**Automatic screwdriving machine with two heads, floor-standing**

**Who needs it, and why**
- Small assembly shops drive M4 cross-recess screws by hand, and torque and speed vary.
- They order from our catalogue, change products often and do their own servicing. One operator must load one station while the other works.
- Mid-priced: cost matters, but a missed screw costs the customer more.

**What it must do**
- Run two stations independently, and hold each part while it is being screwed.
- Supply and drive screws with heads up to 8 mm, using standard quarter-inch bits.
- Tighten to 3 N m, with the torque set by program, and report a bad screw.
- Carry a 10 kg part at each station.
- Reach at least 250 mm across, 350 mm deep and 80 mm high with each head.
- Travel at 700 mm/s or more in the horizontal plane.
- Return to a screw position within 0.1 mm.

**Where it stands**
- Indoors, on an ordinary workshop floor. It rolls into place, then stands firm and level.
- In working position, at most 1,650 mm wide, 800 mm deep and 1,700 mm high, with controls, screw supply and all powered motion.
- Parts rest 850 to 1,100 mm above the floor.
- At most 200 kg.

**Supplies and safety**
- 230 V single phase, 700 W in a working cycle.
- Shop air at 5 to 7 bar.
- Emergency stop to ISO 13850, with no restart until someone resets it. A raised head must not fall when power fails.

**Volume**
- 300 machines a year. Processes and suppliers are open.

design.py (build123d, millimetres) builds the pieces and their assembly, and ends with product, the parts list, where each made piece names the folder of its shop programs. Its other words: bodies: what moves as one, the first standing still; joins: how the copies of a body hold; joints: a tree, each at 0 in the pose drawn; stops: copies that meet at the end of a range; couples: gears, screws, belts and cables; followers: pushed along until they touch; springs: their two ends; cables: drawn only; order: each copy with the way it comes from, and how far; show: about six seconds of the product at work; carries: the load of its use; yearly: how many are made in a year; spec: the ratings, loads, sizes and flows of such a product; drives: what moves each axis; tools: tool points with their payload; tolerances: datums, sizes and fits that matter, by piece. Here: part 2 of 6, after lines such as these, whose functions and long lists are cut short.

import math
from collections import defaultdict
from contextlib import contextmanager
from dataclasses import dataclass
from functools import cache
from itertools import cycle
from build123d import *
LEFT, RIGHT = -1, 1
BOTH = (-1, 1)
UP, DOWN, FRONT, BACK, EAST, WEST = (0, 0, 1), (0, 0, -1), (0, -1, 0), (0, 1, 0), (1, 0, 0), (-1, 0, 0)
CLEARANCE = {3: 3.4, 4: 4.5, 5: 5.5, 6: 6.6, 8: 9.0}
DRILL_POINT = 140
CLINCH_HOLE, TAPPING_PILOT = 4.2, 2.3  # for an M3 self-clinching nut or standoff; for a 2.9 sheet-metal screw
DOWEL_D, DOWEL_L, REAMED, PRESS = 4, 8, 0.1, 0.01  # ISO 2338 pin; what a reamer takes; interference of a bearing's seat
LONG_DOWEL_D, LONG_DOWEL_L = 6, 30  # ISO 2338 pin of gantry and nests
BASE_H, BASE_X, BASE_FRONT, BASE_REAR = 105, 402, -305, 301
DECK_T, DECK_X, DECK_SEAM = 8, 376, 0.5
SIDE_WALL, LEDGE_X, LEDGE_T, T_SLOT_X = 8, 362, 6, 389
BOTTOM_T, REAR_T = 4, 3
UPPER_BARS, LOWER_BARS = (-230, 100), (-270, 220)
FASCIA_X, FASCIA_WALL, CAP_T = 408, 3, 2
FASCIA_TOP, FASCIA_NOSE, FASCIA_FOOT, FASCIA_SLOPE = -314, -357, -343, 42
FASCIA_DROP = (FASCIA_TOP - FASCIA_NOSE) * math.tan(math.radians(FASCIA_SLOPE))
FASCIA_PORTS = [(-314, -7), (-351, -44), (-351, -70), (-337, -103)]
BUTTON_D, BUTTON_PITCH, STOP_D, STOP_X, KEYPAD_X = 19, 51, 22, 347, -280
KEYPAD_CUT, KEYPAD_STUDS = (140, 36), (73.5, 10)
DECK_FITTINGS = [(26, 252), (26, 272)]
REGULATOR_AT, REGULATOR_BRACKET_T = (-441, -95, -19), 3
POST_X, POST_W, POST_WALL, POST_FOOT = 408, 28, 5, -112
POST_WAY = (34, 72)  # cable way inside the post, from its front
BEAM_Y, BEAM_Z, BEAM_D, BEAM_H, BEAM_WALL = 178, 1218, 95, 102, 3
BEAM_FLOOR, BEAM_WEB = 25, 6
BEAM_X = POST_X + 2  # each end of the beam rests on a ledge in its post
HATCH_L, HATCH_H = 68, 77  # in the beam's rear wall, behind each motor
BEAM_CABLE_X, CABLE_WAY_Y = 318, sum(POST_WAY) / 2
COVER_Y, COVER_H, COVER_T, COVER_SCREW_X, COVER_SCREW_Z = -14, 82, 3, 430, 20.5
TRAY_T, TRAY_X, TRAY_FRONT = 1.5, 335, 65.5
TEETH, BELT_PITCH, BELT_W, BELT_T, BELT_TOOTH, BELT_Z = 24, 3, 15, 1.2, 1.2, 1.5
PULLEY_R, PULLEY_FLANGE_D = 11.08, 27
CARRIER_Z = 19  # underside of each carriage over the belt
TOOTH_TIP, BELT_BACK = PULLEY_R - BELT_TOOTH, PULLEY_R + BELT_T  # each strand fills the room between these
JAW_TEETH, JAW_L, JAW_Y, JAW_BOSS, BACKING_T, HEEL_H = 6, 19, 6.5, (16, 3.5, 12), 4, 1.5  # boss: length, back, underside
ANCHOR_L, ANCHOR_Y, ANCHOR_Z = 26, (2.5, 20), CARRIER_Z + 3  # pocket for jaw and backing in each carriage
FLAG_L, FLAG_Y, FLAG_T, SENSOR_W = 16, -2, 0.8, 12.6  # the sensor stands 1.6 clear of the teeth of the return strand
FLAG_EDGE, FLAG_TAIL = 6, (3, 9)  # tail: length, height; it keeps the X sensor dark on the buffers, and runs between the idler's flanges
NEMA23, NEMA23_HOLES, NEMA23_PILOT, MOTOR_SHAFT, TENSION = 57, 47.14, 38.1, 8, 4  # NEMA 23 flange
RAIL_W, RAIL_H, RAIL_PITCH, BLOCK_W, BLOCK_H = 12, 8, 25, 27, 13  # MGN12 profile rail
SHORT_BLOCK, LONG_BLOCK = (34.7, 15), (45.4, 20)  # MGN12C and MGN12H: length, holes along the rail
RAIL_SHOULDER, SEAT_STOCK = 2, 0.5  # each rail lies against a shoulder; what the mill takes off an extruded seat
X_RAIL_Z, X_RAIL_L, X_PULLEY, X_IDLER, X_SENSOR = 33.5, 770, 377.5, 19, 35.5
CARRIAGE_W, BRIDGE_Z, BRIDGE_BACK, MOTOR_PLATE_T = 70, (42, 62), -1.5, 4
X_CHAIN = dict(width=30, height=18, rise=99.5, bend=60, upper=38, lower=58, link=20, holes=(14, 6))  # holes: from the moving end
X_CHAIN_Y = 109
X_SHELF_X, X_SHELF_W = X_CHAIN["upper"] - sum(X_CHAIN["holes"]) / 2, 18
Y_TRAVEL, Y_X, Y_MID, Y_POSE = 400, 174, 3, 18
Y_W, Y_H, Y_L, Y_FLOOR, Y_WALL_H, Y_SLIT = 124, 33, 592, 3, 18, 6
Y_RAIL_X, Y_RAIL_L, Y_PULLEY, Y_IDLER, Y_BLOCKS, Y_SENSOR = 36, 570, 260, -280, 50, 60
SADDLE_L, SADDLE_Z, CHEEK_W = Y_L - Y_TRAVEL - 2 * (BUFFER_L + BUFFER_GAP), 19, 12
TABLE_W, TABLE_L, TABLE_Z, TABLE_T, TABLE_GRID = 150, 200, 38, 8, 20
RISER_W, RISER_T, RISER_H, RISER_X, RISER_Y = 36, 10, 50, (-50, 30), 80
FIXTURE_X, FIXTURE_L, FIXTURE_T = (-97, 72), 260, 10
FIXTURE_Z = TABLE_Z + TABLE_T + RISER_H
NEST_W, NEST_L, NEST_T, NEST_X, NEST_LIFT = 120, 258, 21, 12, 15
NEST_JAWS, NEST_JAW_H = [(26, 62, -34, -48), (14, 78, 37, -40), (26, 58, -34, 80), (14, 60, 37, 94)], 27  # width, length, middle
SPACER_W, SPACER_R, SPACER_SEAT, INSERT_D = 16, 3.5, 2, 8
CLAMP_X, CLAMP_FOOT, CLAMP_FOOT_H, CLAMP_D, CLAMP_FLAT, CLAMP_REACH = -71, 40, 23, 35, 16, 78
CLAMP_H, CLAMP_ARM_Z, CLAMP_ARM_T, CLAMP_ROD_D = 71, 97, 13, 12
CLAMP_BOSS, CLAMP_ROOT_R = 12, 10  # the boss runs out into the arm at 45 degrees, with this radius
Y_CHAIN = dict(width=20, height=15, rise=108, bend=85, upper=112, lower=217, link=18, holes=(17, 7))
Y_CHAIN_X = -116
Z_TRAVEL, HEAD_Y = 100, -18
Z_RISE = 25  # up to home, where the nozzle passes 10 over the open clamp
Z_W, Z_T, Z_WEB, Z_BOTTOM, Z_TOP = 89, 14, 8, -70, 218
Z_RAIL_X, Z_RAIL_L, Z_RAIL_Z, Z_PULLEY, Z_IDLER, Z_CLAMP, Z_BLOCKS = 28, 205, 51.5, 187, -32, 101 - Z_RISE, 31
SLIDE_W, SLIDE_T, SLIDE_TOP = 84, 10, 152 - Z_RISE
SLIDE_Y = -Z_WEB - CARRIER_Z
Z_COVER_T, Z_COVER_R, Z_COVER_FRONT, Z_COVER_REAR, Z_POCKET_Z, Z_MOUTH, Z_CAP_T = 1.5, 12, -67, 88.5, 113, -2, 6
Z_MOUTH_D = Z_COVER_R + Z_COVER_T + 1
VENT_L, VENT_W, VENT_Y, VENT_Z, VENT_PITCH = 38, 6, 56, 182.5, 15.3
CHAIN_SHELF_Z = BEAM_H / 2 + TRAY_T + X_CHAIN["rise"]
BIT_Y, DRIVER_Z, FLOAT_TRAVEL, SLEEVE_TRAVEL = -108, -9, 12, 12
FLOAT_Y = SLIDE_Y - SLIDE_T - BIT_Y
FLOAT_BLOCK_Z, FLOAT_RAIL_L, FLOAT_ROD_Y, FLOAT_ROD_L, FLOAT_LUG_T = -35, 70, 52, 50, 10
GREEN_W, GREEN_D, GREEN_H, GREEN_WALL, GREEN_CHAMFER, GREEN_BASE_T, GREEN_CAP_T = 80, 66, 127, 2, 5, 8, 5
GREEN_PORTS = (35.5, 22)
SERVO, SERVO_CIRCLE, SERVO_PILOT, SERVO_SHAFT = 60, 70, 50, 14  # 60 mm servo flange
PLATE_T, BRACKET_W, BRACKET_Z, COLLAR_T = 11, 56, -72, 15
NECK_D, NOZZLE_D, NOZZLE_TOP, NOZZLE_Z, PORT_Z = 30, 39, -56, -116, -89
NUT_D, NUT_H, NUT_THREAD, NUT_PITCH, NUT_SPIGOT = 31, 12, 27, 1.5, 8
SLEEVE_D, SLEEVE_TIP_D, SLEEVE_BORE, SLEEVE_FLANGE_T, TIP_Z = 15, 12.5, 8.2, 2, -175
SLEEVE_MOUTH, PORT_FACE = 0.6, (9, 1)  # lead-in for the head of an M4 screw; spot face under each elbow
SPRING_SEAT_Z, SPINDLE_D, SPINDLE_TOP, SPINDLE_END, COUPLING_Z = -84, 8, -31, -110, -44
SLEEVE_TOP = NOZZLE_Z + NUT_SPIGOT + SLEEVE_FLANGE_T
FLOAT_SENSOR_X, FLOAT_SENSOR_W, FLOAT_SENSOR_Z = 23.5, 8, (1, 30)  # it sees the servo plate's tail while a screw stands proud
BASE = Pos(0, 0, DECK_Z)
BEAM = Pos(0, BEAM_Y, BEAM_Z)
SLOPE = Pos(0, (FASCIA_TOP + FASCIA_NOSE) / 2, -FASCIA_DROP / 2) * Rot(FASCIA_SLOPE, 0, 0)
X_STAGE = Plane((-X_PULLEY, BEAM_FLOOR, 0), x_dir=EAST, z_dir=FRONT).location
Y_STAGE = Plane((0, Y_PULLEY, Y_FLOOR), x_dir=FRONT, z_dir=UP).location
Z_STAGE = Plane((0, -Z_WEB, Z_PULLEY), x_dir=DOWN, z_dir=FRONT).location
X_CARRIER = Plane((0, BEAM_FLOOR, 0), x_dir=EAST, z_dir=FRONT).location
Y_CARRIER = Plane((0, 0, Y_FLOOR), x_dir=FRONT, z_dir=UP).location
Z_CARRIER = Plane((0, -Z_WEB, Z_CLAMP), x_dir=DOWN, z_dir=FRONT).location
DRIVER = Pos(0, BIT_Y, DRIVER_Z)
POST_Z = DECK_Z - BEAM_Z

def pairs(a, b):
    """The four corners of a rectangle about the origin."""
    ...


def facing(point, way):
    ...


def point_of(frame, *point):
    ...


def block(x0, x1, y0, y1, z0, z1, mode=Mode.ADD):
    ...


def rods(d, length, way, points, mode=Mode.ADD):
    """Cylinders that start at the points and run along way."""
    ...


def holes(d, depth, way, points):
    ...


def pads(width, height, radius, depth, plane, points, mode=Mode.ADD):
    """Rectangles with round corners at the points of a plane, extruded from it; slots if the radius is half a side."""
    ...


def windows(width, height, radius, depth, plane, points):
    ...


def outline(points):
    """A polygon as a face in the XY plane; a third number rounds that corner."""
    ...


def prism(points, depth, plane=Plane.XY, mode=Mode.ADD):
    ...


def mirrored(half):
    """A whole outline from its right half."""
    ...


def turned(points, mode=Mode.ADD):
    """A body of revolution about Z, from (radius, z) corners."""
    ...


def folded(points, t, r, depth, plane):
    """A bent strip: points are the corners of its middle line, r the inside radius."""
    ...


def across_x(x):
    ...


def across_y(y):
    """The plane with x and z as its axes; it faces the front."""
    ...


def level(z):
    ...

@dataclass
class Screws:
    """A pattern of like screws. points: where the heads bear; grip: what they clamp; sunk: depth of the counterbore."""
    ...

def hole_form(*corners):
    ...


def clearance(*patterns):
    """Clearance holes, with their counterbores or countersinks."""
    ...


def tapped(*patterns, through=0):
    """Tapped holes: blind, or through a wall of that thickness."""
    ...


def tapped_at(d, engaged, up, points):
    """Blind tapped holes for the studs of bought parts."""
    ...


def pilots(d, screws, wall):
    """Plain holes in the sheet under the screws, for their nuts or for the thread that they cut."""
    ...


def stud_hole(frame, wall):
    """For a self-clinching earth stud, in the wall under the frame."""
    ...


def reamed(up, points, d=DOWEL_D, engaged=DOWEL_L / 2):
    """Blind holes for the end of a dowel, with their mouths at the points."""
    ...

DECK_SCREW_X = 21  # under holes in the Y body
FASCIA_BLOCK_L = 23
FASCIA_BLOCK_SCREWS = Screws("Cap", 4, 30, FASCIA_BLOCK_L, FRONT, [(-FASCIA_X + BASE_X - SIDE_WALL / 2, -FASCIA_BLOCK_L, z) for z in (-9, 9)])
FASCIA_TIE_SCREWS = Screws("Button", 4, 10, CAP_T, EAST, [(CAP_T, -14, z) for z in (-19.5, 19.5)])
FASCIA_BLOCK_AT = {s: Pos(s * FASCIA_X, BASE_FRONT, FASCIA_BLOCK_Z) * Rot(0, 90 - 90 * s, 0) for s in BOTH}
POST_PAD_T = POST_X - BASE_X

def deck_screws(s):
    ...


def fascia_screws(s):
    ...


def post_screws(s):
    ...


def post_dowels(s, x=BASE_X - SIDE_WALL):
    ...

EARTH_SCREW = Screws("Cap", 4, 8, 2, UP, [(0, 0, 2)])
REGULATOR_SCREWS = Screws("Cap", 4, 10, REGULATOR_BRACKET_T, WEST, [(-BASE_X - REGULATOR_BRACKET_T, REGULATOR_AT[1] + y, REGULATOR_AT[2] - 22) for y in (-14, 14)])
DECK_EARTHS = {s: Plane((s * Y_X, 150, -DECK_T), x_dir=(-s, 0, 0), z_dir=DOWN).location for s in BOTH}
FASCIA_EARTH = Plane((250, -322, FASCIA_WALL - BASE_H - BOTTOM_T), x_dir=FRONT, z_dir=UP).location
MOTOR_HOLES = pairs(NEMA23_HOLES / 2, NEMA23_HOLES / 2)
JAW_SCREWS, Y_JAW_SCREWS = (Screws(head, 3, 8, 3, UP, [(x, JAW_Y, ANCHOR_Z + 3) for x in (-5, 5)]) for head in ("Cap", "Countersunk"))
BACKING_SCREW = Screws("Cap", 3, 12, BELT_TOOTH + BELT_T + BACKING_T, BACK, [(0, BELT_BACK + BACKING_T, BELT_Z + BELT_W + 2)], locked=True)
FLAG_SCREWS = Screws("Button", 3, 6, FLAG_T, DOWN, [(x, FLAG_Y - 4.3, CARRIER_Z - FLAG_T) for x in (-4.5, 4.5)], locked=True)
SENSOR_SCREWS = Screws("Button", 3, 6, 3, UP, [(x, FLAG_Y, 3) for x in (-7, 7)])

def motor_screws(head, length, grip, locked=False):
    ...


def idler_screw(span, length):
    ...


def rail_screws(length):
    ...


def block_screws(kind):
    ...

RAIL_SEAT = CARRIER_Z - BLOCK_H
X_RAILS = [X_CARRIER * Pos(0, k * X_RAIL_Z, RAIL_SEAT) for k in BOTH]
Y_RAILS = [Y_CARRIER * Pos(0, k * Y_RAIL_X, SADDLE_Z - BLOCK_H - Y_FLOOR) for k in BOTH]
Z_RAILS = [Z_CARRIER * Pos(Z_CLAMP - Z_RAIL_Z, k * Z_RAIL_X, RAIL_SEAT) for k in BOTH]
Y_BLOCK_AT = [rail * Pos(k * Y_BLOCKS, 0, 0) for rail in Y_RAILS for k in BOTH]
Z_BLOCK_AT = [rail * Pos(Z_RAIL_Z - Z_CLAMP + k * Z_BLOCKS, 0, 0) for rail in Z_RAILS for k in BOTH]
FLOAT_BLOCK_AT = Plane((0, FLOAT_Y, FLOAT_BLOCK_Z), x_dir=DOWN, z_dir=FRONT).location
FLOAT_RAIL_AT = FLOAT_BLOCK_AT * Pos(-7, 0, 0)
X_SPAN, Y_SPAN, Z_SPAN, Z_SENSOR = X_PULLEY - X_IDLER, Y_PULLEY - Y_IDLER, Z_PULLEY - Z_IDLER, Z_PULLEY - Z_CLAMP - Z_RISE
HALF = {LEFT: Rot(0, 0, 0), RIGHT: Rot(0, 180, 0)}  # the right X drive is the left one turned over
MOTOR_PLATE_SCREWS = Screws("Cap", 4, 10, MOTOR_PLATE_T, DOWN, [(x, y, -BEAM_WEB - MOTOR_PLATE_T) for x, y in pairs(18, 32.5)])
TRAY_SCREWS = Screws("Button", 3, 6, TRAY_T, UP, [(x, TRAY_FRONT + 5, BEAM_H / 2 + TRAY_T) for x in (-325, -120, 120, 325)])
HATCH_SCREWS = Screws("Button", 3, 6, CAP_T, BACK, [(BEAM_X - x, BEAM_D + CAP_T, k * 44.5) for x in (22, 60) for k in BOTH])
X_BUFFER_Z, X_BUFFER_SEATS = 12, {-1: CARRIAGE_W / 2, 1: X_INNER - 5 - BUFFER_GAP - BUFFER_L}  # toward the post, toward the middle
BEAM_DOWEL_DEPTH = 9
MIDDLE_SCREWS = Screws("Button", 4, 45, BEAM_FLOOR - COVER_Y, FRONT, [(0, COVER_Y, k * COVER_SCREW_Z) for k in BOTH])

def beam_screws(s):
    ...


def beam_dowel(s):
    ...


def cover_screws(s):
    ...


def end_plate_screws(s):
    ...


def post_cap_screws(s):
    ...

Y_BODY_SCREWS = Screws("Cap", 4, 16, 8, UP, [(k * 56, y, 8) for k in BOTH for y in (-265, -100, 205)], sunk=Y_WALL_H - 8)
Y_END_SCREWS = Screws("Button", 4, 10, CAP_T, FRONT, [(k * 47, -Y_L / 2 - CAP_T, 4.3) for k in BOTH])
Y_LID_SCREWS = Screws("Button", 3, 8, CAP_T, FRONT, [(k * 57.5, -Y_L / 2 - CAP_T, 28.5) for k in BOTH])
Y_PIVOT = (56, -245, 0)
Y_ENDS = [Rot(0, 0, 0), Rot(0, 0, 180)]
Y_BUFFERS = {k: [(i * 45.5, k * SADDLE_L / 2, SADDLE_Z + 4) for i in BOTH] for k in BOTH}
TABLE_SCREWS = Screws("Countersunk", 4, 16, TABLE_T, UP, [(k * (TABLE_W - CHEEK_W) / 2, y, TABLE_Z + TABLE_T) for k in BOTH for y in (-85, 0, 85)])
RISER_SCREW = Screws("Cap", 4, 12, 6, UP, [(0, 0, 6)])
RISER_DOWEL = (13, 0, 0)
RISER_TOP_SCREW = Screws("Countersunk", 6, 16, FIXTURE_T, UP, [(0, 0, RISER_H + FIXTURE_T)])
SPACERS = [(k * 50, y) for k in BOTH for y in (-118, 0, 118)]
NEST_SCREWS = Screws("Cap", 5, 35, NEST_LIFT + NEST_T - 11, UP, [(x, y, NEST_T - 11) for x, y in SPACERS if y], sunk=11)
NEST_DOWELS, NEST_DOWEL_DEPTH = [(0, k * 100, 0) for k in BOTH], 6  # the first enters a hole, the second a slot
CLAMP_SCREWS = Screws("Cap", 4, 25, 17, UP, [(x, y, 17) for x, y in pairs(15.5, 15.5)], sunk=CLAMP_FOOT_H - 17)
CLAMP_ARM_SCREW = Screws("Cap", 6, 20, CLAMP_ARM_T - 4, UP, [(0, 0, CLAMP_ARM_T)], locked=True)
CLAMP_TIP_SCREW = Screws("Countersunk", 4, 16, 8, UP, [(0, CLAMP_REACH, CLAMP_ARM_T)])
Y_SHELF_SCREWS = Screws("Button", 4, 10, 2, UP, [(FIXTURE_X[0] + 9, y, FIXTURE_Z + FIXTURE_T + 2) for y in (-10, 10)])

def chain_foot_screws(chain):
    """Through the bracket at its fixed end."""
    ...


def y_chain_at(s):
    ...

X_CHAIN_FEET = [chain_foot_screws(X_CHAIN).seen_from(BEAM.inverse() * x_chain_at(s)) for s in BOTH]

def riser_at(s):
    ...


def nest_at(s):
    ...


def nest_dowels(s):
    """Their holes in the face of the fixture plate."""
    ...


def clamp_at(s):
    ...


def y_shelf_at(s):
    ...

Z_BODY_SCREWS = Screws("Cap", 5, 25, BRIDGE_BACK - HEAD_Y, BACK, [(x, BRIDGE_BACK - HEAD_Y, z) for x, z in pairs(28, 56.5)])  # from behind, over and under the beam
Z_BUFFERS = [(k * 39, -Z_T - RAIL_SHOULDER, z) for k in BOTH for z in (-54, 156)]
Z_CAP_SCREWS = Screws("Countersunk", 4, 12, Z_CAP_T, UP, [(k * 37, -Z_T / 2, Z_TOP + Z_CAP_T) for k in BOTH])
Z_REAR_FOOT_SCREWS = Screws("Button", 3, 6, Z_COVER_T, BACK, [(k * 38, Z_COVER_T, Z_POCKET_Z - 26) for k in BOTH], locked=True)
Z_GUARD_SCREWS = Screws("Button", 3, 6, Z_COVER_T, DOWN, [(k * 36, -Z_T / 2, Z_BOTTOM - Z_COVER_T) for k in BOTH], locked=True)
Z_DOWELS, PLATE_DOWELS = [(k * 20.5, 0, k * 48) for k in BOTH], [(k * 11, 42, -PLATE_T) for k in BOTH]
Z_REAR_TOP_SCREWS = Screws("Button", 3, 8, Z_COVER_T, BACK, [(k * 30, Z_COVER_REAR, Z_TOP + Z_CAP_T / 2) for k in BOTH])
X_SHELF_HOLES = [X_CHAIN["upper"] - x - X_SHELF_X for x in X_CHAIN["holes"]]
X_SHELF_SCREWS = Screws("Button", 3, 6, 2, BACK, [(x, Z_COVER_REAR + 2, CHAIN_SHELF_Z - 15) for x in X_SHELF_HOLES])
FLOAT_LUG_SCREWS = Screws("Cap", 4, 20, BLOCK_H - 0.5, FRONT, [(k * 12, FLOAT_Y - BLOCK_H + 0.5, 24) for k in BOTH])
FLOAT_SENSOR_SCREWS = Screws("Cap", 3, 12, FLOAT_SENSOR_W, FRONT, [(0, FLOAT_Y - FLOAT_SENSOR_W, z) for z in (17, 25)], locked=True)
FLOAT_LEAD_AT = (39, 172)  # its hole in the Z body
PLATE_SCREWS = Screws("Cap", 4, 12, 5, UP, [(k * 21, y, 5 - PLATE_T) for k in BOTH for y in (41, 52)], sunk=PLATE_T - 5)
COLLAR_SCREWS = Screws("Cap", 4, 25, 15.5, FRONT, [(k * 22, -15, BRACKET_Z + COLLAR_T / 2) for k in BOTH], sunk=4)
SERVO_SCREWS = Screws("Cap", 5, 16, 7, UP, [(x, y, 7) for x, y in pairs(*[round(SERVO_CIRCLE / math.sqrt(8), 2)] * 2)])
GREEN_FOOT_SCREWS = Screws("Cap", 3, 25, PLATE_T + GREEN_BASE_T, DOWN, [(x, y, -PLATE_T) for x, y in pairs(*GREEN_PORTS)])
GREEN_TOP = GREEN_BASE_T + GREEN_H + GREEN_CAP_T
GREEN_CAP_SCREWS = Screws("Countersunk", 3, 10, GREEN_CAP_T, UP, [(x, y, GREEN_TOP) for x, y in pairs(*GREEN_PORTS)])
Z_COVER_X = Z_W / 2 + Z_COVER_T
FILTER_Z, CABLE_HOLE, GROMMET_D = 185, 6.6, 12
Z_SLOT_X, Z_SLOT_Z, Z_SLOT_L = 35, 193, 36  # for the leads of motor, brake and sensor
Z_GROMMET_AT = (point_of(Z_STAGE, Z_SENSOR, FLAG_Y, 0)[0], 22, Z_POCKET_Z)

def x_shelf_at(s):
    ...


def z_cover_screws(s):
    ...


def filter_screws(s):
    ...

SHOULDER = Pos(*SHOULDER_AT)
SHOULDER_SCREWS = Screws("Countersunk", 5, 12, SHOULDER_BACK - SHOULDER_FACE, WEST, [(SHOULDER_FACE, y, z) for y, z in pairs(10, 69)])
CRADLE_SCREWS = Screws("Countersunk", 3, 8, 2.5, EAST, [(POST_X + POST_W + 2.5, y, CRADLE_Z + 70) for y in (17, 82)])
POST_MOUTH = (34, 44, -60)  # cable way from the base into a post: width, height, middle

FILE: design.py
@cache
def make_deck(s):
    module = Pos(s * Y_X, Y_MID, 0)
    with BuildPart() as deck:
        block(s * DECK_SEAM / 2, s * (DECK_X - 0.3), BASE_FRONT + 0.3, BASE_REAR - 0.3, -DECK_T, 0)
        windows(64, 90, 5, DECK_T, level(-DECK_T), [(s * Y_X, Y_MID + Y_PULLEY + 11)])
        windows(8, 22, 4, DECK_T, level(-DECK_T), [point_of(module * Y_STAGE, Y_SENSOR, FLAG_Y, 0)[:2]])
        holes(14, DECK_T, DOWN, [point_of(module * Y_STAGE, Y_SPAN, 0, -Y_FLOOR)])
        reamed(UP, [point_of(module, *Y_PIVOT)])
        holes(5, DECK_T, DOWN, [(s * x, y, 0) for x, y in DECK_FITTINGS])
        clearance(deck_screws(s))
        tapped(Y_BODY_SCREWS.seen_from(module), chain_foot_screws(Y_CHAIN).seen_from(BASE.inverse() * y_chain_at(s)),
            EARTH_SCREW.seen_from(DECK_EARTHS[s]), through=DECK_T)
    return deck.part


def fascia_outline():
    foot = -BASE_H - BOTTOM_T
    return [(BASE_FRONT, 0), (FASCIA_TOP, 0, 3), (FASCIA_NOSE, -FASCIA_DROP, 3), (FASCIA_NOSE, -75, 1),
        (FASCIA_FOOT, -79), (FASCIA_FOOT, foot, 2), (BASE_FRONT, foot)]


@cache
def fascia_section():
    t, foot = FASCIA_WALL, FASCIA_WALL - BASE_H - BOTTOM_T
    shift = t * math.tan(math.radians(FASCIA_SLOPE / 2))
    drop = t * math.tan(math.radians(45 - FASCIA_SLOPE / 2))
    with BuildSketch() as section:
        add(outline(fascia_outline()))
        add(outline([(BASE_FRONT, -t), (FASCIA_TOP + shift, -t), (FASCIA_NOSE + t, -FASCIA_DROP - drop), (FASCIA_NOSE + t, -72.7),
            (FASCIA_FOOT + t, -76.7), (FASCIA_FOOT + t, foot), (BASE_FRONT, foot)]), mode=Mode.SUBTRACT)
        with Locations(*FASCIA_PORTS):
            Circle(4.5)
    return section.face()


@cache
def make_fascia():
    inside = Plane(SLOPE).offset(-FASCIA_WALL)
    with BuildPart() as fascia:
        extrude(across_x(-FASCIA_X) * fascia_section(), amount=2 * FASCIA_X, dir=EAST)
        windows(*KEYPAD_CUT, 3.5, FASCIA_WALL, inside, [(KEYPAD_X, 0)])
        for d, points in ((BUTTON_D + 0.2, [(k * BUTTON_PITCH, 0) for k in range(-3, 4)]), (STOP_D + 0.5, [(STOP_X, 0)]),
            (CLEARANCE[3], [(KEYPAD_X + x, y) for x, y in pairs(*KEYPAD_STUDS)])):
            holes(d, FASCIA_WALL, inside.z_dir, [inside.from_local_coords(p) for p in points])
        tapped(*map(fascia_screws, BOTH))
        stud_hole(FASCIA_EARTH, FASCIA_WALL)
    return fascia.part


@cache
def make_fascia_cap():
    with BuildPart() as cap:
        prism([(*p[:2], 2) if k != 4 else p for k, p in enumerate(fascia_outline())], CAP_T, across_x(FASCIA_X))
        clearance(fascia_screws(RIGHT), FASCIA_TIE_SCREWS.seen_from(FASCIA_BLOCK_AT[RIGHT]))
    return cap.part


@cache
def make_fascia_block():
    with BuildPart() as tie:
        block(-18, 0, -FASCIA_BLOCK_L, 0, -27, 27)
        clearance(FASCIA_BLOCK_SCREWS)
        tapped(FASCIA_TIE_SCREWS)
    return tie.part


@cache
def make_regulator_bracket():
    (x, y, z), t = REGULATOR_AT, REGULATOR_BRACKET_T
    with BuildPart() as bracket:
        folded([(x - 22, z + t / 2), (-BASE_X - t / 2, z + t / 2), (-BASE_X - t / 2, z - 30)], t, t, 44, across_y(y + 22))
        holes(30.5, t, UP, [REGULATOR_AT])
        clearance(REGULATOR_SCREWS)
    return bracket.part


# ---------------------------------------------------------------- posts and beam


@cache
def post_section(s):
    """28 x 95, with a cable way and two grooves on its inner face."""
    with BuildSketch() as section:
        with Locations((s * (POST_X + POST_W / 2), BEAM_D / 2)):
            RectangleRounded(POST_W, BEAM_D, 1.5)
        with Locations((s * (POST_X + POST_W / 2), CABLE_WAY_Y)):
            RectangleRounded(POST_W - 2 * POST_WALL, POST_WAY[1] - POST_WAY[0], 2, mode=Mode.SUBTRACT)
        with Locations(*[(s * POST_X, y) for y in (5, 75)]):
            Rectangle(3, 3, mode=Mode.SUBTRACT)
    return section.face()


@cache
def make_post(s):
    foot = POST_Z + POST_FOOT
    inner = across_x(s * (POST_X + POST_WALL / 2) - POST_WALL / 2)
    with BuildPart() as post:
        extrude(level(foot) * post_section(s), amount=BEAM_H / 2 - foot, dir=UP)
        windows(*POST_MOUTH[:2], 6, POST_WALL, inner, [(CABLE_WAY_Y, POST_Z + POST_MOUTH[2])])
        windows(POST_MOUTH[0], 34, 4.5, POST_WALL, inner, [(CABLE_WAY_Y, 31)])
        block(s * POST_X, s * BEAM_X, 0, BEAM_D, -BEAM_H / 2, BEAM_H / 2, Mode.SUBTRACT)
        holes(LONG_DOWEL_D, POST_W, (s, 0, 0), [beam_dowel(s)])
        with Locations(BEAM.inverse() * BASE):
            reamed((-s, 0, 0), post_dowels(s, POST_X), LONG_DOWEL_D, LONG_DOWEL_L - SIDE_WALL - POST_PAD_T)
        clearance(beam_screws(s))
        tapped(post_screws(s).seen_from(BEAM.inverse() * BASE), cover_screws(s), end_plate_screws(s), post_cap_screws(s))
        if s == LEFT:
            tapped(SHOULDER_SCREWS.seen_from(BEAM.inverse() * SHOULDER), through=POST_WALL)
        else:
            tapped(CRADLE_SCREWS)
    return post.part


@cache
def make_post_pad():
    with BuildPart() as pad:
        pads(BEAM_D, BASE_H, 1, POST_PAD_T, across_x(BASE_X), [(BEAM_Y + BEAM_D / 2, -BASE_H / 2)])
        windows(*POST_MOUTH[:2], 6, POST_PAD_T, across_x(BASE_X), [(BEAM_Y + CABLE_WAY_Y, POST_MOUTH[2])])
        clearance(post_screws(RIGHT))
        holes(CLEARANCE[LONG_DOWEL_D], POST_PAD_T, EAST, post_dowels(RIGHT, BASE_X))
    return pad.part


@cache
def make_post_cap():
    with BuildPart() as cap:
        pads(POST_W, BEAM_D, 2, CAP_T, level(BEAM_H / 2), [(POST_X + POST_W / 2, BEAM_D / 2)])
        clearance(post_cap_screws(RIGHT))
    return cap.part


@cache
def beam_section(stock=0):
    """A closed box behind an open channel, whose floor carries two rail seats with shoulders."""
    top, inner, seat, back = BEAM_H / 2, BEAM_H / 2 - BEAM_WALL, BEAM_FLOOR - RAIL_SEAT, BEAM_D - BEAM_WALL
    rib, edge, shoulder = X_RAIL_Z - RAIL_W / 2 - 0.5, X_RAIL_Z + RAIL_W / 2 - stock, seat - RAIL_SHOULDER
    outer = [(rib, BEAM_FLOOR, 1), (rib, seat - stock), (edge, seat - stock), (edge, shoulder), (inner, shoulder), (inner, 0), (top, 0, 1), (top, BEAM_D, 2)]
    room = [(inner, BEAM_FLOOR + BEAM_WEB), (inner, 79, 1), (HATCH_H / 2, 79, 2), (HATCH_H / 2, back)]
    with BuildSketch() as section:
        add(outline([(p[1], p[0], *p[2:]) for p in mirrored(outer)]))
        add(outline([(p[1], p[0], *p[2:]) for p in mirrored(room)]), mode=Mode.SUBTRACT)
    return section.face()


@cache
def make_beam():
    with BuildPart() as beam:
        extrude(across_x(-BEAM_X) * beam_section(), amount=2 * BEAM_X, dir=EAST)
        tapped(*[rail_screws(X_RAIL_L).seen_from(rail) for rail in X_RAILS])
        tapped(MIDDLE_SCREWS, through=BEAM_WEB)
        tapped(TRAY_SCREWS, through=BEAM_WALL)
        tapped(*X_CHAIN_FEET)
        for s in BOTH:
            stage = HALF[s] * X_STAGE
            plate = MOTOR_PLATE_SCREWS.seen_from(stage)
            windows(64, 30, 15, BEAM_WEB, across_y(BEAM_FLOOR + BEAM_WEB), [(s * (X_PULLEY + 17), 0)])
            block(s * (X_PULLEY + 17), s * BEAM_X, BEAM_FLOOR, BEAM_FLOOR + BEAM_WEB, -15, 15, Mode.SUBTRACT)
            windows(44, 32, 6, BEAM_WALL, level(BEAM_H / 2 - BEAM_WALL), [(s * BEAM_CABLE_X, 49)])
            windows(2 * HATCH_L, HATCH_H, 4.5, BEAM_WALL, across_y(BEAM_D), [(s * BEAM_X, 0)])
            holes(CABLE_HOLE, BEAM_WEB, BACK, [point_of(stage, X_SENSOR, FLAG_Y, 0)])
            tapped(plate, through=BEAM_WEB + RAIL_SEAT)
            tapped(idler_screw(X_SPAN, 20).seen_from(stage), SENSOR_SCREWS.seen_from(stage * Pos(X_SENSOR, 0, 0)), through=BEAM_WEB)
            tapped(beam_screws(s), HATCH_SCREWS.seen_from(HALF[s]))
            reamed((s, 0, 0), [beam_dowel(s)], LONG_DOWEL_D, BEAM_DOWEL_DEPTH)
    return beam.part


@cache
def make_motor_hatch():
    """Behind it the X belt is tensioned, and the motor comes out on its plate."""
    with BuildPart() as hatch:
        pads(HATCH_L + 3, BEAM_H - 3, 3, CAP_T, across_y(BEAM_D + CAP_T), [(BEAM_X - HATCH_L / 2 - 1.5, 0)])
        clearance(HATCH_SCREWS)
    return hatch.part


def cover_section():
    top, back = COVER_H / 2, COVER_Y + COVER_T
    half = [(top - 4, COVER_Y, 6), (top, COVER_Y + 3, 2), (top, COVER_Y + 7), (top - 3, COVER_Y + 7), (top - 3, COVER_Y + 4.5), (top - 5, back)]
    return [(p[1], p[0], *p[2:]) for p in mirrored(half)]


@cache
def make_beam_cover():
    with BuildPart() as cover:
        prism(cover_section(), 2 * (POST_X + POST_W), across_x(-POST_X - POST_W))
        clearance(MIDDLE_SCREWS, *map(cover_screws, BOTH))
    return cover.part


@cache
def make_cover_spacer():
    with BuildPart() as spacer:
        block(BEAM_X, POST_X + POST_W, COVER_Y + COVER_T, 0, -35, 35)
        clearance(cover_screws(RIGHT))
    return spacer.part


@cache
def make_middle_post():
    with BuildPart() as post:
        block(-5, 5, COVER_Y + COVER_T, BEAM_FLOOR, -25.5, 25.5)
        clearance(MIDDLE_SCREWS)
    return post.part


@cache
def make_beam_end_plate(s):
    top, nose = BEAM_H / 2, COVER_H / 2
    with BuildPart() as plate:
        half = [(nose - 3, COVER_Y, 4), (nose + 1, COVER_Y + 4), (top, 0, 2), (top, BEAM_D, 2)]
        prism([(p[1], p[0], *p[2:]) for p in mirrored(half)], CAP_T, across_x(s * (POST_X + POST_W + CAP_T / 2) - CAP_T / 2))
        clearance(end_plate_screws(s))
        if s == LEFT:
            holes(CLEARANCE[5], CAP_T, WEST, [(-POST_X - POST_W, *point_of(BEAM.inverse() * SHOULDER, *p)[1:]) for p in SHOULDER_SCREWS.points if p[2] > 0])
    return plate.part


@cache
def make_chain_tray():
    z, rear = (BEAM_H + TRAY_T) / 2, HEAD_Y + X_CHAIN_Y + X_CHAIN["width"] / 2 + 4
    with BuildPart() as strip:
        folded([(TRAY_FRONT, z), (rear, z), (rear, z - 12)], TRAY_T, TRAY_T, 2 * TRAY_X, across_x(-TRAY_X))
        clearance(TRAY_SCREWS, *X_CHAIN_FEET)
    return strip.part


@cache
def make_x_motor_plate():
    face = level(-BEAM_WEB - MOTOR_PLATE_T)
    with BuildPart() as plate:
        pads(60, HATCH_H - 0.5, 3, MOTOR_PLATE_T, face, [(0, 0)])
        holes(NEMA23_PILOT + 0.3, MOTOR_PLATE_T, DOWN, [(0, 0, -BEAM_WEB)])
        windows(CLEARANCE[4] + TENSION, CLEARANCE[4], CLEARANCE[4] / 2, MOTOR_PLATE_T, face, [p[:2] for p in MOTOR_PLATE_SCREWS.points])
        clearance(motor_screws("Countersunk", 10, MOTOR_PLATE_T).seen_from(face.location))
    return plate.part

def anchor_seat(carrier, thickness):
    """What X carriage and Z slide have for the belt's clamp, and for the home flag."""
    windows(ANCHOR_L, ANCHOR_Y[1] - ANCHOR_Y[0], 3.5, ANCHOR_Z - CARRIER_Z, Plane(carrier).offset(CARRIER_Z), [(0, sum(ANCHOR_Y) / 2)])
    clearance(JAW_SCREWS.seen_from(carrier, CARRIER_Z + thickness - ANCHOR_Z - JAW_SCREWS.grip))
    tapped(FLAG_SCREWS.seen_from(carrier), through=thickness)


@cache
def make_x_carriage():
    """It reaches over and under the beam's cover to the Z body."""
    back, (under, top) = BEAM_FLOOR - CARRIER_Z, BRIDGE_Z
    half = [(under, back - 12), (under, HEAD_Y), (top, HEAD_Y), (top, BRIDGE_BACK), (47, BRIDGE_BACK), (47, back)]
    with BuildPart() as carriage:
        prism([(y, z) for z, y in mirrored(half)], CARRIAGE_W, across_x(-CARRIAGE_W / 2))
        windows(32, 46, 4.5, back - 5 - HEAD_Y, across_y(back - 5), [(0, k * top) for k in BOTH])
        clearance(*[block_screws(LONG_BLOCK).seen_from(rail, 7) for rail in X_RAILS])
        windows(CARRIAGE_W, 46, 4.5, 12, across_y(back), [(X_BUFFER_SEATS[1] + CARRIAGE_W / 2, 0)])
        anchor_seat(X_CARRIER, 12)
        clearance(Z_BODY_SCREWS.seen_from(Pos(0, HEAD_Y, 0)))
        reamed(FRONT, [(x, HEAD_Y, z) for x, _, z in Z_DOWELS])
        for s, x in X_BUFFER_SEATS.items():
            tapped_at(3, 5, (s, 0, 0), [(s * x, 0, k * X_BUFFER_Z) for k in BOTH])
    return carriage.part


# ---------------------------------------------------------------- belt stage


@cache
def make_belt_jaw():
    """Grooved at the belt's pitch from end to end; the next tooth on each side lies beyond it."""
    (boss, back, under), edge = JAW_BOSS, BELT_Z + BELT_W
    with BuildPart() as jaw:
        block(-JAW_L / 2, JAW_L / 2, JAW_Y, TOOTH_TIP, BELT_Z, ANCHOR_Z)
        block(-boss / 2, boss / 2, back, JAW_Y, under, ANCHOR_Z)
        pads(1, BELT_W, 0, BELT_TOOTH, across_y(PULLEY_R), [((k - JAW_TEETH / 2) * BELT_PITCH, edge - BELT_W / 2) for k in range(JAW_TEETH + 1)])
        tapped(JAW_SCREWS)
        tapped(BACKING_SCREW, through=TOOTH_TIP - back)
    return jaw.part


@cache
def make_belt_backing():
    """Its screw rocks it about its heel, and so squeezes the belt into the jaw."""
    with BuildPart() as backing:
        block(-JAW_L / 2, JAW_L / 2, BELT_BACK, BELT_BACK + BACKING_T, BELT_Z, ANCHOR_Z - 0.2)
        block(-JAW_L / 2, JAW_L / 2, TOOTH_TIP, BELT_BACK, ANCHOR_Z - 0.2 - HEEL_H, ANCHOR_Z - 0.2)
        clearance(BACKING_SCREW)
    return backing.part


@cache
def make_home_flag():
    with BuildPart() as flag:
        folded([(FLAG_Y, FLAG_EDGE), (FLAG_Y, CARRIER_Z - FLAG_T / 2), (FLAG_Y - 7.5, CARRIER_Z - FLAG_T / 2)], FLAG_T, FLAG_T, FLAG_L, across_x(-FLAG_L / 2))
        block(FLAG_L / 2, FLAG_L / 2 + FLAG_TAIL[0], FLAG_Y - FLAG_T / 2, FLAG_Y + FLAG_T / 2, FLAG_EDGE, FLAG_EDGE + FLAG_TAIL[1])
        clearance(FLAG_SCREWS)
    return flag.part


def motor_slots(stage, wall):
    """The motor shifts in these to tension its belt."""
    face = Plane(stage).offset(-wall)
    windows(NEMA23_PILOT + 0.3 + TENSION, NEMA23_PILOT + 0.3, NEMA23_PILOT, wall, face, [(0, 0)])
    windows(CLEARANCE[4] + TENSION, CLEARANCE[4], CLEARANCE[4], wall, face, MOTOR_HOLES)


# ---------------------------------------------------------------- Y modules and fixtures


def y_body_section(stock=0):
    x, seat, edge = Y_W / 2, SADDLE_Z - BLOCK_H, Y_RAIL_X + RAIL_W / 2 - stock
    return mirrored([(x, 0), (x, 8), (x - 1, 8), (x - 1, 10), (x, 10), (x, Y_WALL_H, 1), (50.5, Y_WALL_H), (50.5, seat + RAIL_SHOULDER),
        (edge, seat + RAIL_SHOULDER), (edge, seat + stock), (Y_RAIL_X - 7, seat + stock), (Y_RAIL_X - 7, Y_FLOOR)])


@cache
def make_y_body():
    with BuildPart() as body:
        prism(y_body_section(), Y_L, across_y(Y_L / 2))
        motor_slots(Y_STAGE, Y_FLOOR)
        for d, x, y in ((CLEARANCE[5], Y_SPAN, 0), (CABLE_HOLE, Y_SENSOR, FLAG_Y)):
            holes(d, Y_FLOOR, DOWN, [point_of(Y_STAGE, x, y, 0)])
        holes(12, Y_FLOOR, UP, [(k * DECK_SCREW_X, y - Y_MID, 0) for k in BOTH for y in UPPER_BARS])
        clearance(Y_BODY_SCREWS)
        reamed(DOWN, [Y_PIVOT])
        tapped(*[rail_screws(Y_RAIL_L).seen_from(rail) for rail in Y_RAILS], through=SADDLE_Z - BLOCK_H)
        tapped(SENSOR_SCREWS.seen_from(Y_STAGE * Pos(Y_SENSOR, 0, 0)), through=Y_FLOOR)
        tapped(*[Y_END_SCREWS.seen_from(end) for end in Y_ENDS])
    return body.part


def y_cover_section():
    x, lip = Y_W / 2, Y_WALL_H + Y_SLIT
    return mirrored([(x, Y_H, 2), (x, lip, 0.5), (x - 9, lip, 0.5), (x - 9, Y_H - 3, 1)])


@cache
def make_y_cover():
    with BuildPart() as cover:
        prism(y_cover_section(), Y_L, across_y(Y_L / 2))
        tapped(*[Y_LID_SCREWS.seen_from(end) for end in Y_ENDS])
    return cover.part


@cache
def make_y_end_plate():
    with BuildPart() as plate:
        pads(Y_W, Y_H, 2, CAP_T, across_y(-Y_L / 2), [(0, Y_H / 2)])
        clearance(Y_END_SCREWS, Y_LID_SCREWS)
    return plate.part


def y_saddle_section():
    """Its thin wings pass through the slits under the cover, and two cheeks rise outside it; a groove takes the belt's clamp."""
    x, cheek, under, groove = TABLE_W / 2, TABLE_W / 2 - CHEEK_W, Y_FLOOR + CARRIER_Z, Y_FLOOR + ANCHOR_Z
    body = mirrored([(21, SADDLE_Z), (x, SADDLE_Z), (x, TABLE_Z), (cheek, TABLE_Z), (cheek, SADDLE_Z + 4), (52, SADDLE_Z + 4), (52, SADDLE_Z + 9)])
    return [*body, (-21, under), (ANCHOR_Y[0], under), (ANCHOR_Y[0], groove), (21, groove)]


@cache
def make_y_saddle():
    with BuildPart() as saddle:
        prism(y_saddle_section(), TABLE_L, across_y(TABLE_L / 2))
        windows(TABLE_W - 2 * CHEEK_W, 80, 5, 20, level(SADDLE_Z), [(0, k * (SADDLE_L / 2 + 40)) for k in BOTH])
        clearance(*[block_screws(SHORT_BLOCK).seen_from(at, 4) for at in Y_BLOCK_AT])
        clearance(Y_JAW_SCREWS.seen_from(Y_CARRIER))
        tapped(FLAG_SCREWS.seen_from(Y_CARRIER), through=6)
        tapped(TABLE_SCREWS)
        for k, points in Y_BUFFERS.items():
            tapped_at(3, 5, (0, k, 0), points)
    return saddle.part


@cache
def make_table():
    with BuildPart() as table:
        with BuildSketch(level(TABLE_Z)) as plan:
            Rectangle(TABLE_W, TABLE_L)
            chamfer(plan.vertices(), 4)
        extrude(amount=TABLE_T)
        holes(4, TABLE_T, UP, [((i + 0.5) * TABLE_GRID, j * TABLE_GRID, TABLE_Z) for i in range(-3, 3) for j in range(-4, 5)])
        clearance(TABLE_SCREWS)
        reamed(UP, [point_of(at, *RISER_DOWEL) for at in riser_at(RIGHT)])
    return table.part


@cache
def make_riser():
    with BuildPart() as riser:
        block(-RISER_W / 2, RISER_W / 2, -RISER_T / 2, RISER_T / 2, 0, RISER_H)
        windows(22, 35, 4.5, RISER_T, across_y(RISER_T / 2), [(0, RISER_SCREW.grip + 17.5)])
        clearance(RISER_SCREW)
        reamed(DOWN, [RISER_DOWEL])
        tapped(RISER_TOP_SCREW, through=9)
    return riser.part


@cache
def make_fixture_plate(s):
    seats = [point_of(nest_at(s), x, y, -NEST_LIFT - SPACER_SEAT) for x, y in SPACERS]
    with BuildPart() as plate:
        pads(FIXTURE_X[1] - FIXTURE_X[0], FIXTURE_L, 5, FIXTURE_T, level(FIXTURE_Z), [(s * sum(FIXTURE_X) / 2, 0)])
        windows(SPACER_W + 0.2, SPACER_W + 0.2, SPACER_R, SPACER_SEAT, level(seats[0][2]), [p[:2] for p in seats])
        holes(INSERT_D, FIXTURE_T, DOWN, [p for p in seats if p[1]])
        holes(LONG_DOWEL_D, FIXTURE_T, DOWN, nest_dowels(s))
        clearance(*[RISER_TOP_SCREW.seen_from(at) for at in riser_at(s)])
        tapped(CLAMP_SCREWS.seen_from(clamp_at(s)), Y_SHELF_SCREWS.seen_from(y_shelf_at(s)), through=FIXTURE_T)
    return plate.part


@cache
def make_nest_spacer():
    with BuildPart() as spacer:
        pads(SPACER_W, SPACER_W, SPACER_R, SPACER_SEAT + NEST_LIFT, level(-SPACER_SEAT), [(0, 0)])
        holes(CLEARANCE[5], SPACER_SEAT + NEST_LIFT, UP, [(0, 0, -SPACER_SEAT)])
    return spacer.part


@cache
def make_nest():
    with BuildPart() as nest:
        pads(NEST_W, NEST_L, 6, NEST_T, Plane.XY, [(0, 0)])
        for width, length, *middle in NEST_JAWS:
            pads(width, length, 3, NEST_JAW_H, level(NEST_T), [tuple(middle)])
        windows(40, 170, 20, 6, level(NEST_T - 6), [(0, 0)])
        windows(92, 44, 18, 6, level(NEST_T - 6), [(0, 25)])
        windows(22, 22, 5.5, NEST_T, Plane.XY, [(0, -40)])
        clearance(NEST_SCREWS)
        reamed(DOWN, NEST_DOWELS[:1], LONG_DOWEL_D, NEST_DOWEL_DEPTH)
        windows(LONG_DOWEL_D + 0.04, LONG_DOWEL_D + 3, LONG_DOWEL_D, NEST_DOWEL_DEPTH + 0.5, Plane.XY, [NEST_DOWELS[1][:2]])
    return nest.part


@cache
def make_clamp_arm():
    step, end = CLAMP_ARM_T - CLAMP_TIP_SCREW.grip, CLAMP_REACH + 9
    with BuildPart() as arm:
        pads(17, CLAMP_REACH + 17, 4, CLAMP_ARM_T, Plane.XY, [(0, CLAMP_REACH / 2)])
        prism([(CLAMP_BOSS, 0), (end, 0), (end, step), (CLAMP_BOSS + step, step, CLAMP_ROOT_R)], 18, across_x(-9), Mode.SUBTRACT)
        windows(10.1, 26, 4.5, 4, Plane.XY, [(0, -4)])  # takes two flats of the rod
        clearance(CLAMP_ARM_SCREW, CLAMP_TIP_SCREW)
    return arm.part


CLAMP_TIP = [(r, CLAMP_ARM_T - CLAMP_TIP_SCREW.grip - down) for r, down in ((12.5, 0), (13, 0.5), (13, 14), (11, 16))]


@cache
def make_clamp_tip():
    top, foot = CLAMP_TIP[0][1], CLAMP_TIP[-1][1]
    with BuildPart() as tip:
        turned([(0, top), *CLAMP_TIP, (0, foot)])
        tapped_at(4, 8, UP, [(0, 0, top)])
    return tip.part


@cache
def make_y_chain_shelf():
    z, edge = FIXTURE_Z + FIXTURE_T + 1, Y_CHAIN_X - Y_CHAIN["width"] / 2 - 2
    tab = Vector(32, 0).rotate(Axis.Z, 125)
    with BuildPart() as shelf:
        folded([(FIXTURE_X[0] + 17, z), (edge, z), (edge + tab.X, z + tab.Y)], 2, 2, 36, across_y(18))
        clearance(Y_SHELF_SCREWS)
        holes(CLINCH_HOLE, 2, UP, [(Y_CHAIN_X, k * 5, z - 1) for k in BOTH])
    return shelf.part


# ---------------------------------------------------------------- Z axes


@cache
def make_z_body():
    with BuildPart() as body:
        block(-Z_W / 2, Z_W / 2, -Z_T - RAIL_SHOULDER, 0, Z_BOTTOM, Z_TOP)
        block(-Z_RAIL_X - RAIL_W / 2, Z_RAIL_X + RAIL_W / 2, -Z_T - RAIL_SHOULDER, -Z_T, Z_BOTTOM, Z_TOP, Mode.SUBTRACT)
        block(-20.5, 20.5, -Z_T, -Z_WEB, Z_BOTTOM, Z_TOP, Mode.SUBTRACT)
        windows(59, 80, 5.5, Z_T - Z_WEB, across_y(-Z_WEB), [(0, Z_PULLEY + 8)])
        motor_slots(Z_STAGE, Z_WEB)
        holes(CABLE_HOLE, Z_WEB, BACK, [point_of(Z_STAGE, Z_SENSOR, FLAG_Y, 0)])
        holes(CLEARANCE[4], Z_T + RAIL_SHOULDER, FRONT, [(k * FLOAT_LEAD_AT[0], 0, FLOAT_LEAD_AT[1]) for k in BOTH])
        tapped(Z_BODY_SCREWS, through=Z_T)
        reamed(BACK, Z_DOWELS)
        tapped(idler_screw(Z_SPAN, 20).seen_from(Z_STAGE), SENSOR_SCREWS.seen_from(Z_STAGE * Pos(Z_SENSOR, 0, 0)), through=Z_WEB)
        tapped(*[rail_screws(Z_RAIL_L).seen_from(rail) for rail in Z_RAILS], Z_CAP_SCREWS, Z_GUARD_SCREWS, Z_REAR_FOOT_SCREWS, *map(z_cover_screws, BOTH))
        tapped_at(3, 5, FRONT, Z_BUFFERS)
    return body.part


@cache
def make_z_slide():
    front = SLIDE_Y - SLIDE_T
    with BuildPart() as slide:
        pads(SLIDE_W, SLIDE_TOP - Z_BOTTOM, 2, SLIDE_T, across_y(SLIDE_Y), [(0, (SLIDE_TOP + Z_BOTTOM) / 2)])
        clearance(*[block_screws(SHORT_BLOCK).seen_from(at, 5) for at in Z_BLOCK_AT])
        clearance(Screws("Cap", 4, 0, 5, FRONT, [(k * 35, front + 5, z) for k in BOTH for z in (-58, -32)], sunk=5))  # spare holes for other drivers
        anchor_seat(Z_CARRIER, SLIDE_T)
        tapped(*[FLOAT_SENSOR_SCREWS.seen_from(DRIVER * Pos(k * FLOAT_SENSOR_X, 0, 0)) for k in BOTH], through=SLIDE_T)
        tapped(rail_screws(FLOAT_RAIL_L).seen_from(DRIVER * FLOAT_RAIL_AT), FLOAT_LUG_SCREWS.seen_from(DRIVER), through=SLIDE_T)
    return slide.part


@cache
def make_z_cap():
    x, front, rear = Z_W / 2 - 0.2, Z_COVER_FRONT + Z_COVER_T + 0.2, Z_COVER_REAR - Z_COVER_T
    with BuildPart() as cap:
        prism(mirrored([(x, front, Z_COVER_R), (x, rear)]), Z_CAP_T, level(Z_TOP))
        clearance(Z_CAP_SCREWS)
        tapped(Z_REAR_TOP_SCREWS)
    return cap.part


@cache
def make_z_guard():
    """It closes the gap under the belt, between the body and the slide."""
    depth = -SLIDE_Y - 1
    with BuildPart() as guard:
        pads(Z_W - 1, depth, 2, Z_COVER_T, level(Z_BOTTOM - Z_COVER_T), [(0, -depth / 2)])
        clearance(Z_GUARD_SCREWS)
    return guard.part


@cache
def make_z_cover():
    x, front, bottom, top = Z_COVER_X - Z_COVER_T / 2, Z_COVER_FRONT + Z_COVER_T / 2, Z_BOTTOM - 2, Z_TOP + Z_CAP_T
    mouth, side = Z_COVER_FRONT + Z_MOUTH_D, across_x(-Z_COVER_X)
    with BuildPart() as cover:
        folded([(-x, Z_COVER_REAR), (-x, front), (x, front), (x, Z_COVER_REAR)], Z_COVER_T, Z_COVER_R, top - bottom, level(bottom))
        prism([(Z_COVER_FRONT - 1, bottom), (mouth, bottom), (mouth, Z_MOUTH), (Z_COVER_FRONT - 1, Z_MOUTH)], 2 * Z_COVER_X, side, Mode.SUBTRACT)
        prism([(0, bottom), (Z_COVER_REAR + 1, bottom), (Z_COVER_REAR + 1, top), (Z_COVER_REAR, top), (Z_COVER_REAR, Z_POCKET_Z, 3), (0, Z_POCKET_Z, 4)],
            2 * Z_COVER_X, side, Mode.SUBTRACT)
        lift = DRIVER_Z + Z_RISE + FLOAT_TRAVEL + 2 - Z_MOUTH  # the driver's bracket rises into this notch
        windows(BRACKET_W + 3, 2 * lift, 2, Z_COVER_T, across_y(Z_COVER_FRONT + Z_COVER_T), [(0, Z_MOUTH)])
        windows(VENT_L, VENT_W, 1, 2 * Z_COVER_X, side, [(VENT_Y, VENT_Z + (k - 1.5) * VENT_PITCH) for k in range(4)])
        clearance(*map(z_cover_screws, BOTH))
        for s in BOTH:
            pilots(TAPPING_PILOT, filter_screws(s), Z_COVER_T)
    return cover.part


@cache
def make_z_rear_plate():
    t, x = Z_COVER_T, Z_W / 2 - 0.2
    with BuildPart() as plate:
        folded([(t / 2, Z_POCKET_Z - 32), (t / 2, Z_POCKET_Z + t / 2), (Z_COVER_REAR - t / 2, Z_POCKET_Z + t / 2), (Z_COVER_REAR - t / 2, Z_TOP + Z_CAP_T)],
            t, t, 2 * x, across_x(-x))
        windows(GROMMET_D, Z_SLOT_L, GROMMET_D / 2, t, across_y(Z_COVER_REAR), [(k * Z_SLOT_X, Z_SLOT_Z) for k in BOTH])
        holes(GROMMET_D, t, UP, [Z_GROMMET_AT])
        windows(14, 52, 7, t, across_y(t), [(Z_GROMMET_AT[0], Z_POCKET_Z - 32)])  # clear of the sensor's lead
        clearance(Z_REAR_FOOT_SCREWS, Z_REAR_TOP_SCREWS)
        for s in BOTH:
            pilots(CLINCH_HOLE, X_SHELF_SCREWS.seen_from(x_shelf_at(s)), t)
    return plate.part


@cache
def make_x_chain_shelf():
    """It carries the end link alone: with the head at the middle of the beam, the next link already turns down into the bend."""
    z = CHAIN_SHELF_Z - 1
    with BuildPart() as shelf:
        folded([(Z_COVER_REAR + 1, z - 22), (Z_COVER_REAR + 1, z), (X_CHAIN_Y + 16, z)], 2, 2, X_SHELF_W, across_x(-X_SHELF_W / 2))
        clearance(X_SHELF_SCREWS)
        holes(CLINCH_HOLE, 2, UP, [(x, X_CHAIN_Y, z - 1) for x in X_SHELF_HOLES])
    return shelf.part


# ---------------------------------------------------------------- drivers


@cache
def make_float_lug():
    """The spring pushes off it, the driver hangs from it, and its foot ends the float."""
    leg, under = FLOAT_Y - BLOCK_H + 0.5, FLOAT_ROD_L - FLOAT_LUG_T
    with BuildPart() as lug:
        prism([(FLOAT_Y, FLOAT_TRAVEL), (FLOAT_Y, FLOAT_ROD_L), (FLOAT_ROD_Y - 7, FLOAT_ROD_L), (FLOAT_ROD_Y - 7, under), (leg, under), (leg, FLOAT_TRAVEL)],
            36, across_x(-18))
        holes(6.5, FLOAT_LUG_T, UP, [(0, FLOAT_ROD_Y, under)])
        clearance(FLOAT_LUG_SCREWS)
    return lug.part


FLOAT_SPRING = dict(wire=1.2, outer=10, active_coils=13, free_length=50, fitted_length=FLOAT_ROD_L - FLOAT_LUG_T)
NOZZLE_SPRING = dict(wire=1.3, outer=22, active_coils=3, free_length=36, fitted_length=SPRING_SEAT_Z - SLEEVE_TOP)


def coil(spring):
    with BuildPart() as tube:
        rods(spring["outer"], spring["fitted_length"], UP, [(0, 0, 0)])
        holes(spring["outer"] - 2 * spring["wire"], spring["fitted_length"], UP, [(0, 0, 0)])
    return tube.part


@cache
def make_float_spring():
    return coil(FLOAT_SPRING)


@cache
def make_nozzle_spring():
    return coil(NOZZLE_SPRING)


@cache
def make_driver_bracket():
    x, ledge = BRACKET_W / 2, BRACKET_Z + COLLAR_T
    with BuildPart() as bracket:
        block(-x, x, 0.5, FLOAT_Y - BLOCK_H, BRACKET_Z, -PLATE_T)
        prism(mirrored([(x, 0), (x, 14), (19, 14), (19, 36, 8.5)]), -ledge, level(ledge), Mode.SUBTRACT)
        holes(NECK_D, COLLAR_T, UP, [(0, 0, BRACKET_Z)])
        clearance(block_screws(LONG_BLOCK).seen_from(FLOAT_BLOCK_AT, 22))
        tapped(PLATE_SCREWS, COLLAR_SCREWS)
        reamed(UP, PLATE_DOWELS)
    return bracket.part


@cache
def make_nozzle_clamp():
    with BuildPart() as cap:
        prism(mirrored([(BRACKET_W / 2, -19, 1), (BRACKET_W / 2, -0.5)]), COLLAR_T, level(BRACKET_Z))
        holes(NECK_D, COLLAR_T, UP, [(0, 0, BRACKET_Z)])
        clearance(COLLAR_SCREWS)
    return cap.part


def green_outline(inset=0):
    x, y, c = GREEN_W / 2 - inset, GREEN_D / 2 - inset, GREEN_CHAMFER - 0.6 * inset
    return mirrored([(x - c, -y), (x, c - y), (x, y - c), (x - c, y)])


@cache
def make_servo_plate():
    x, y, rear, tail = GREEN_W / 2, GREEN_D / 2, Z_COVER_FRONT - BIT_Y - 4, BRACKET_W / 2
    with BuildPart() as plate:
        prism(mirrored([(x - GREEN_CHAMFER, -y), (x, GREEN_CHAMFER - y), (x, rear, 2), (tail, rear, 6.5), (tail, FLOAT_Y - RAIL_H - 1, 2)]), PLATE_T, level(-PLATE_T))
        holes(SERVO_PILOT + 0.1, PLATE_T, DOWN, [(0, 0, 0)])
        holes(5, PLATE_T, DOWN, [(0, FLOAT_ROD_Y, 0)])
        clearance(PLATE_SCREWS, GREEN_FOOT_SCREWS)
        tapped(SERVO_SCREWS, through=PLATE_T)
        reamed(DOWN, PLATE_DOWELS)
    return plate.part


@cache
def make_servo_cover_base():
    with BuildPart() as frame:
        prism(green_outline(), GREEN_BASE_T)
        windows(SERVO + 2, SERVO + 2, 4.5, GREEN_BASE_T, Plane.XY, [(0, 0)])
        clearance(GREEN_FOOT_SCREWS)
    return frame.part


@cache
def servo_cover_section():
    with BuildSketch() as section:
        add(outline(green_outline()))
        add(outline(green_outline(GREEN_WALL)), mode=Mode.SUBTRACT)
        with Locations(*pairs(*GREEN_PORTS)):
            Circle(3.5)
    return section.face()


@cache
def make_servo_cover():
    with BuildPart() as cover:
        extrude(level(GREEN_BASE_T) * servo_cover_section(), amount=GREEN_H, dir=UP)
        tapped(GREEN_FOOT_SCREWS, GREEN_CAP_SCREWS)
    return cover.part


@cache
def make_servo_cover_cap():
    with BuildPart() as cap:
        prism(green_outline(), GREEN_CAP_T, level(GREEN_TOP - GREEN_CAP_T))
        holes(16, GREEN_CAP_T, DOWN, [(0, 0, GREEN_TOP)])  # M16 x 1 for the servo's socket
        clearance(GREEN_CAP_SCREWS)
    return cap.part


NOZZLE_OUTSIDE = [(NECK_D / 2 - 0.5, NOZZLE_TOP), (NECK_D / 2, NOZZLE_TOP - 0.5), (NECK_D / 2, BRACKET_Z), (NOZZLE_D / 2 - 0.5, BRACKET_Z),
    (NOZZLE_D / 2, BRACKET_Z - 0.5), (NOZZLE_D / 2, NOZZLE_Z + 1), (NOZZLE_D / 2 - 1, NOZZLE_Z)]
NOZZLE_THREAD_Z, BEARING_698, SEAL = NOZZLE_Z + NUT_SPIGOT + 3, (8, 19, 6, 11.5), (10, 19, 4)
NOZZLE_CHAMBER = [((NUT_THREAD - NUT_PITCH) / 2, SLEEVE_TOP + SLEEVE_TRAVEL), (11.4, SLEEVE_TOP + SLEEVE_TRAVEL), (11.4, SPRING_SEAT_Z)]
THRUST_Z, THRUST_BORE, SEAT_R = NOZZLE_TOP - 2, 17, (BEARING_698[1] - PRESS) / 2  # the shoulder that takes the bit's thrust
BEARING_GAP, BEARING_SPACERS = 10, {"inner": (8.1, 10.5), "outer": (16.5, 18.9)}  # bore, outside
BEARING_Z = (THRUST_Z - BEARING_698[2], THRUST_Z - 2 * BEARING_698[2] - BEARING_GAP)
NOZZLE_SEAT = [(SEAT_R + 0.3, SPRING_SEAT_Z), (SEAT_R, SPRING_SEAT_Z + 0.5), (SEAT_R, THRUST_Z), (THRUST_BORE / 2, THRUST_Z)]


@cache
def make_nozzle_body():
    with BuildPart() as body:
        turned([*NOZZLE_OUTSIDE, (NUT_THREAD / 2, NOZZLE_Z), (NUT_THREAD / 2, NOZZLE_THREAD_Z), (NOZZLE_CHAMBER[0][0], NOZZLE_THREAD_Z),
            *NOZZLE_CHAMBER, *NOZZLE_SEAT, (THRUST_BORE / 2, NOZZLE_TOP)])
        holes(5, NOZZLE_D + 2, EAST, [(-NOZZLE_D / 2 - 1, 0, PORT_Z)])
        for k in BOTH:
            holes(PORT_FACE[0], 2, (k, 0, 0), [(k * (NOZZLE_D / 2 - PORT_FACE[1]), 0, PORT_Z)])
    return body.part


@cache
def make_bearing_spacer(ring):
    bore, outside = BEARING_SPACERS[ring]
    with BuildPart() as spacer:
        rods(outside, BEARING_GAP, DOWN, [(0, 0, 0)])
        holes(bore, BEARING_GAP, DOWN, [(0, 0, 0)])
    return spacer.part


NUT_RELIEF = (NUT_THREAD / 2 - 1.1, 2.5)  # radius, width

NUT_OUTSIDE = [(NUT_THREAD / 2 - 1, NOZZLE_Z + NUT_SPIGOT), (NUT_THREAD / 2, NOZZLE_Z + NUT_SPIGOT - 1),
    (NUT_THREAD / 2, NOZZLE_Z + NUT_RELIEF[1]), (NUT_RELIEF[0], NOZZLE_Z + NUT_RELIEF[1]),
               (NUT_RELIEF[0], NOZZLE_Z), (NUT_D / 2, NOZZLE_Z), (NUT_D / 2, NOZZLE_Z - NUT_H + 1), (NUT_D / 2 - 1, NOZZLE_Z - NUT_H)]


@cache
def make_nozzle_nut():
    r = SLEEVE_D / 2
    with BuildPart() as nut:
        turned([*NUT_OUTSIDE, (r, NOZZLE_Z - NUT_H), (r, NOZZLE_Z + NUT_SPIGOT - 0.5), (r + 0.5, NOZZLE_Z + NUT_SPIGOT)])
        with Locations(*[facing((k * 11, 0, NOZZLE_Z - NUT_H), DOWN) for k in BOTH]):  # for a pin spanner
            add(hole_form((1.6, 0), (1.6, -4), (0, -4 - 1.6 / math.tan(math.radians(DRILL_POINT / 2)))), mode=Mode.SUBTRACT)
    return nut.part


SLEEVE_R = SLEEVE_D / 2 - 0.03
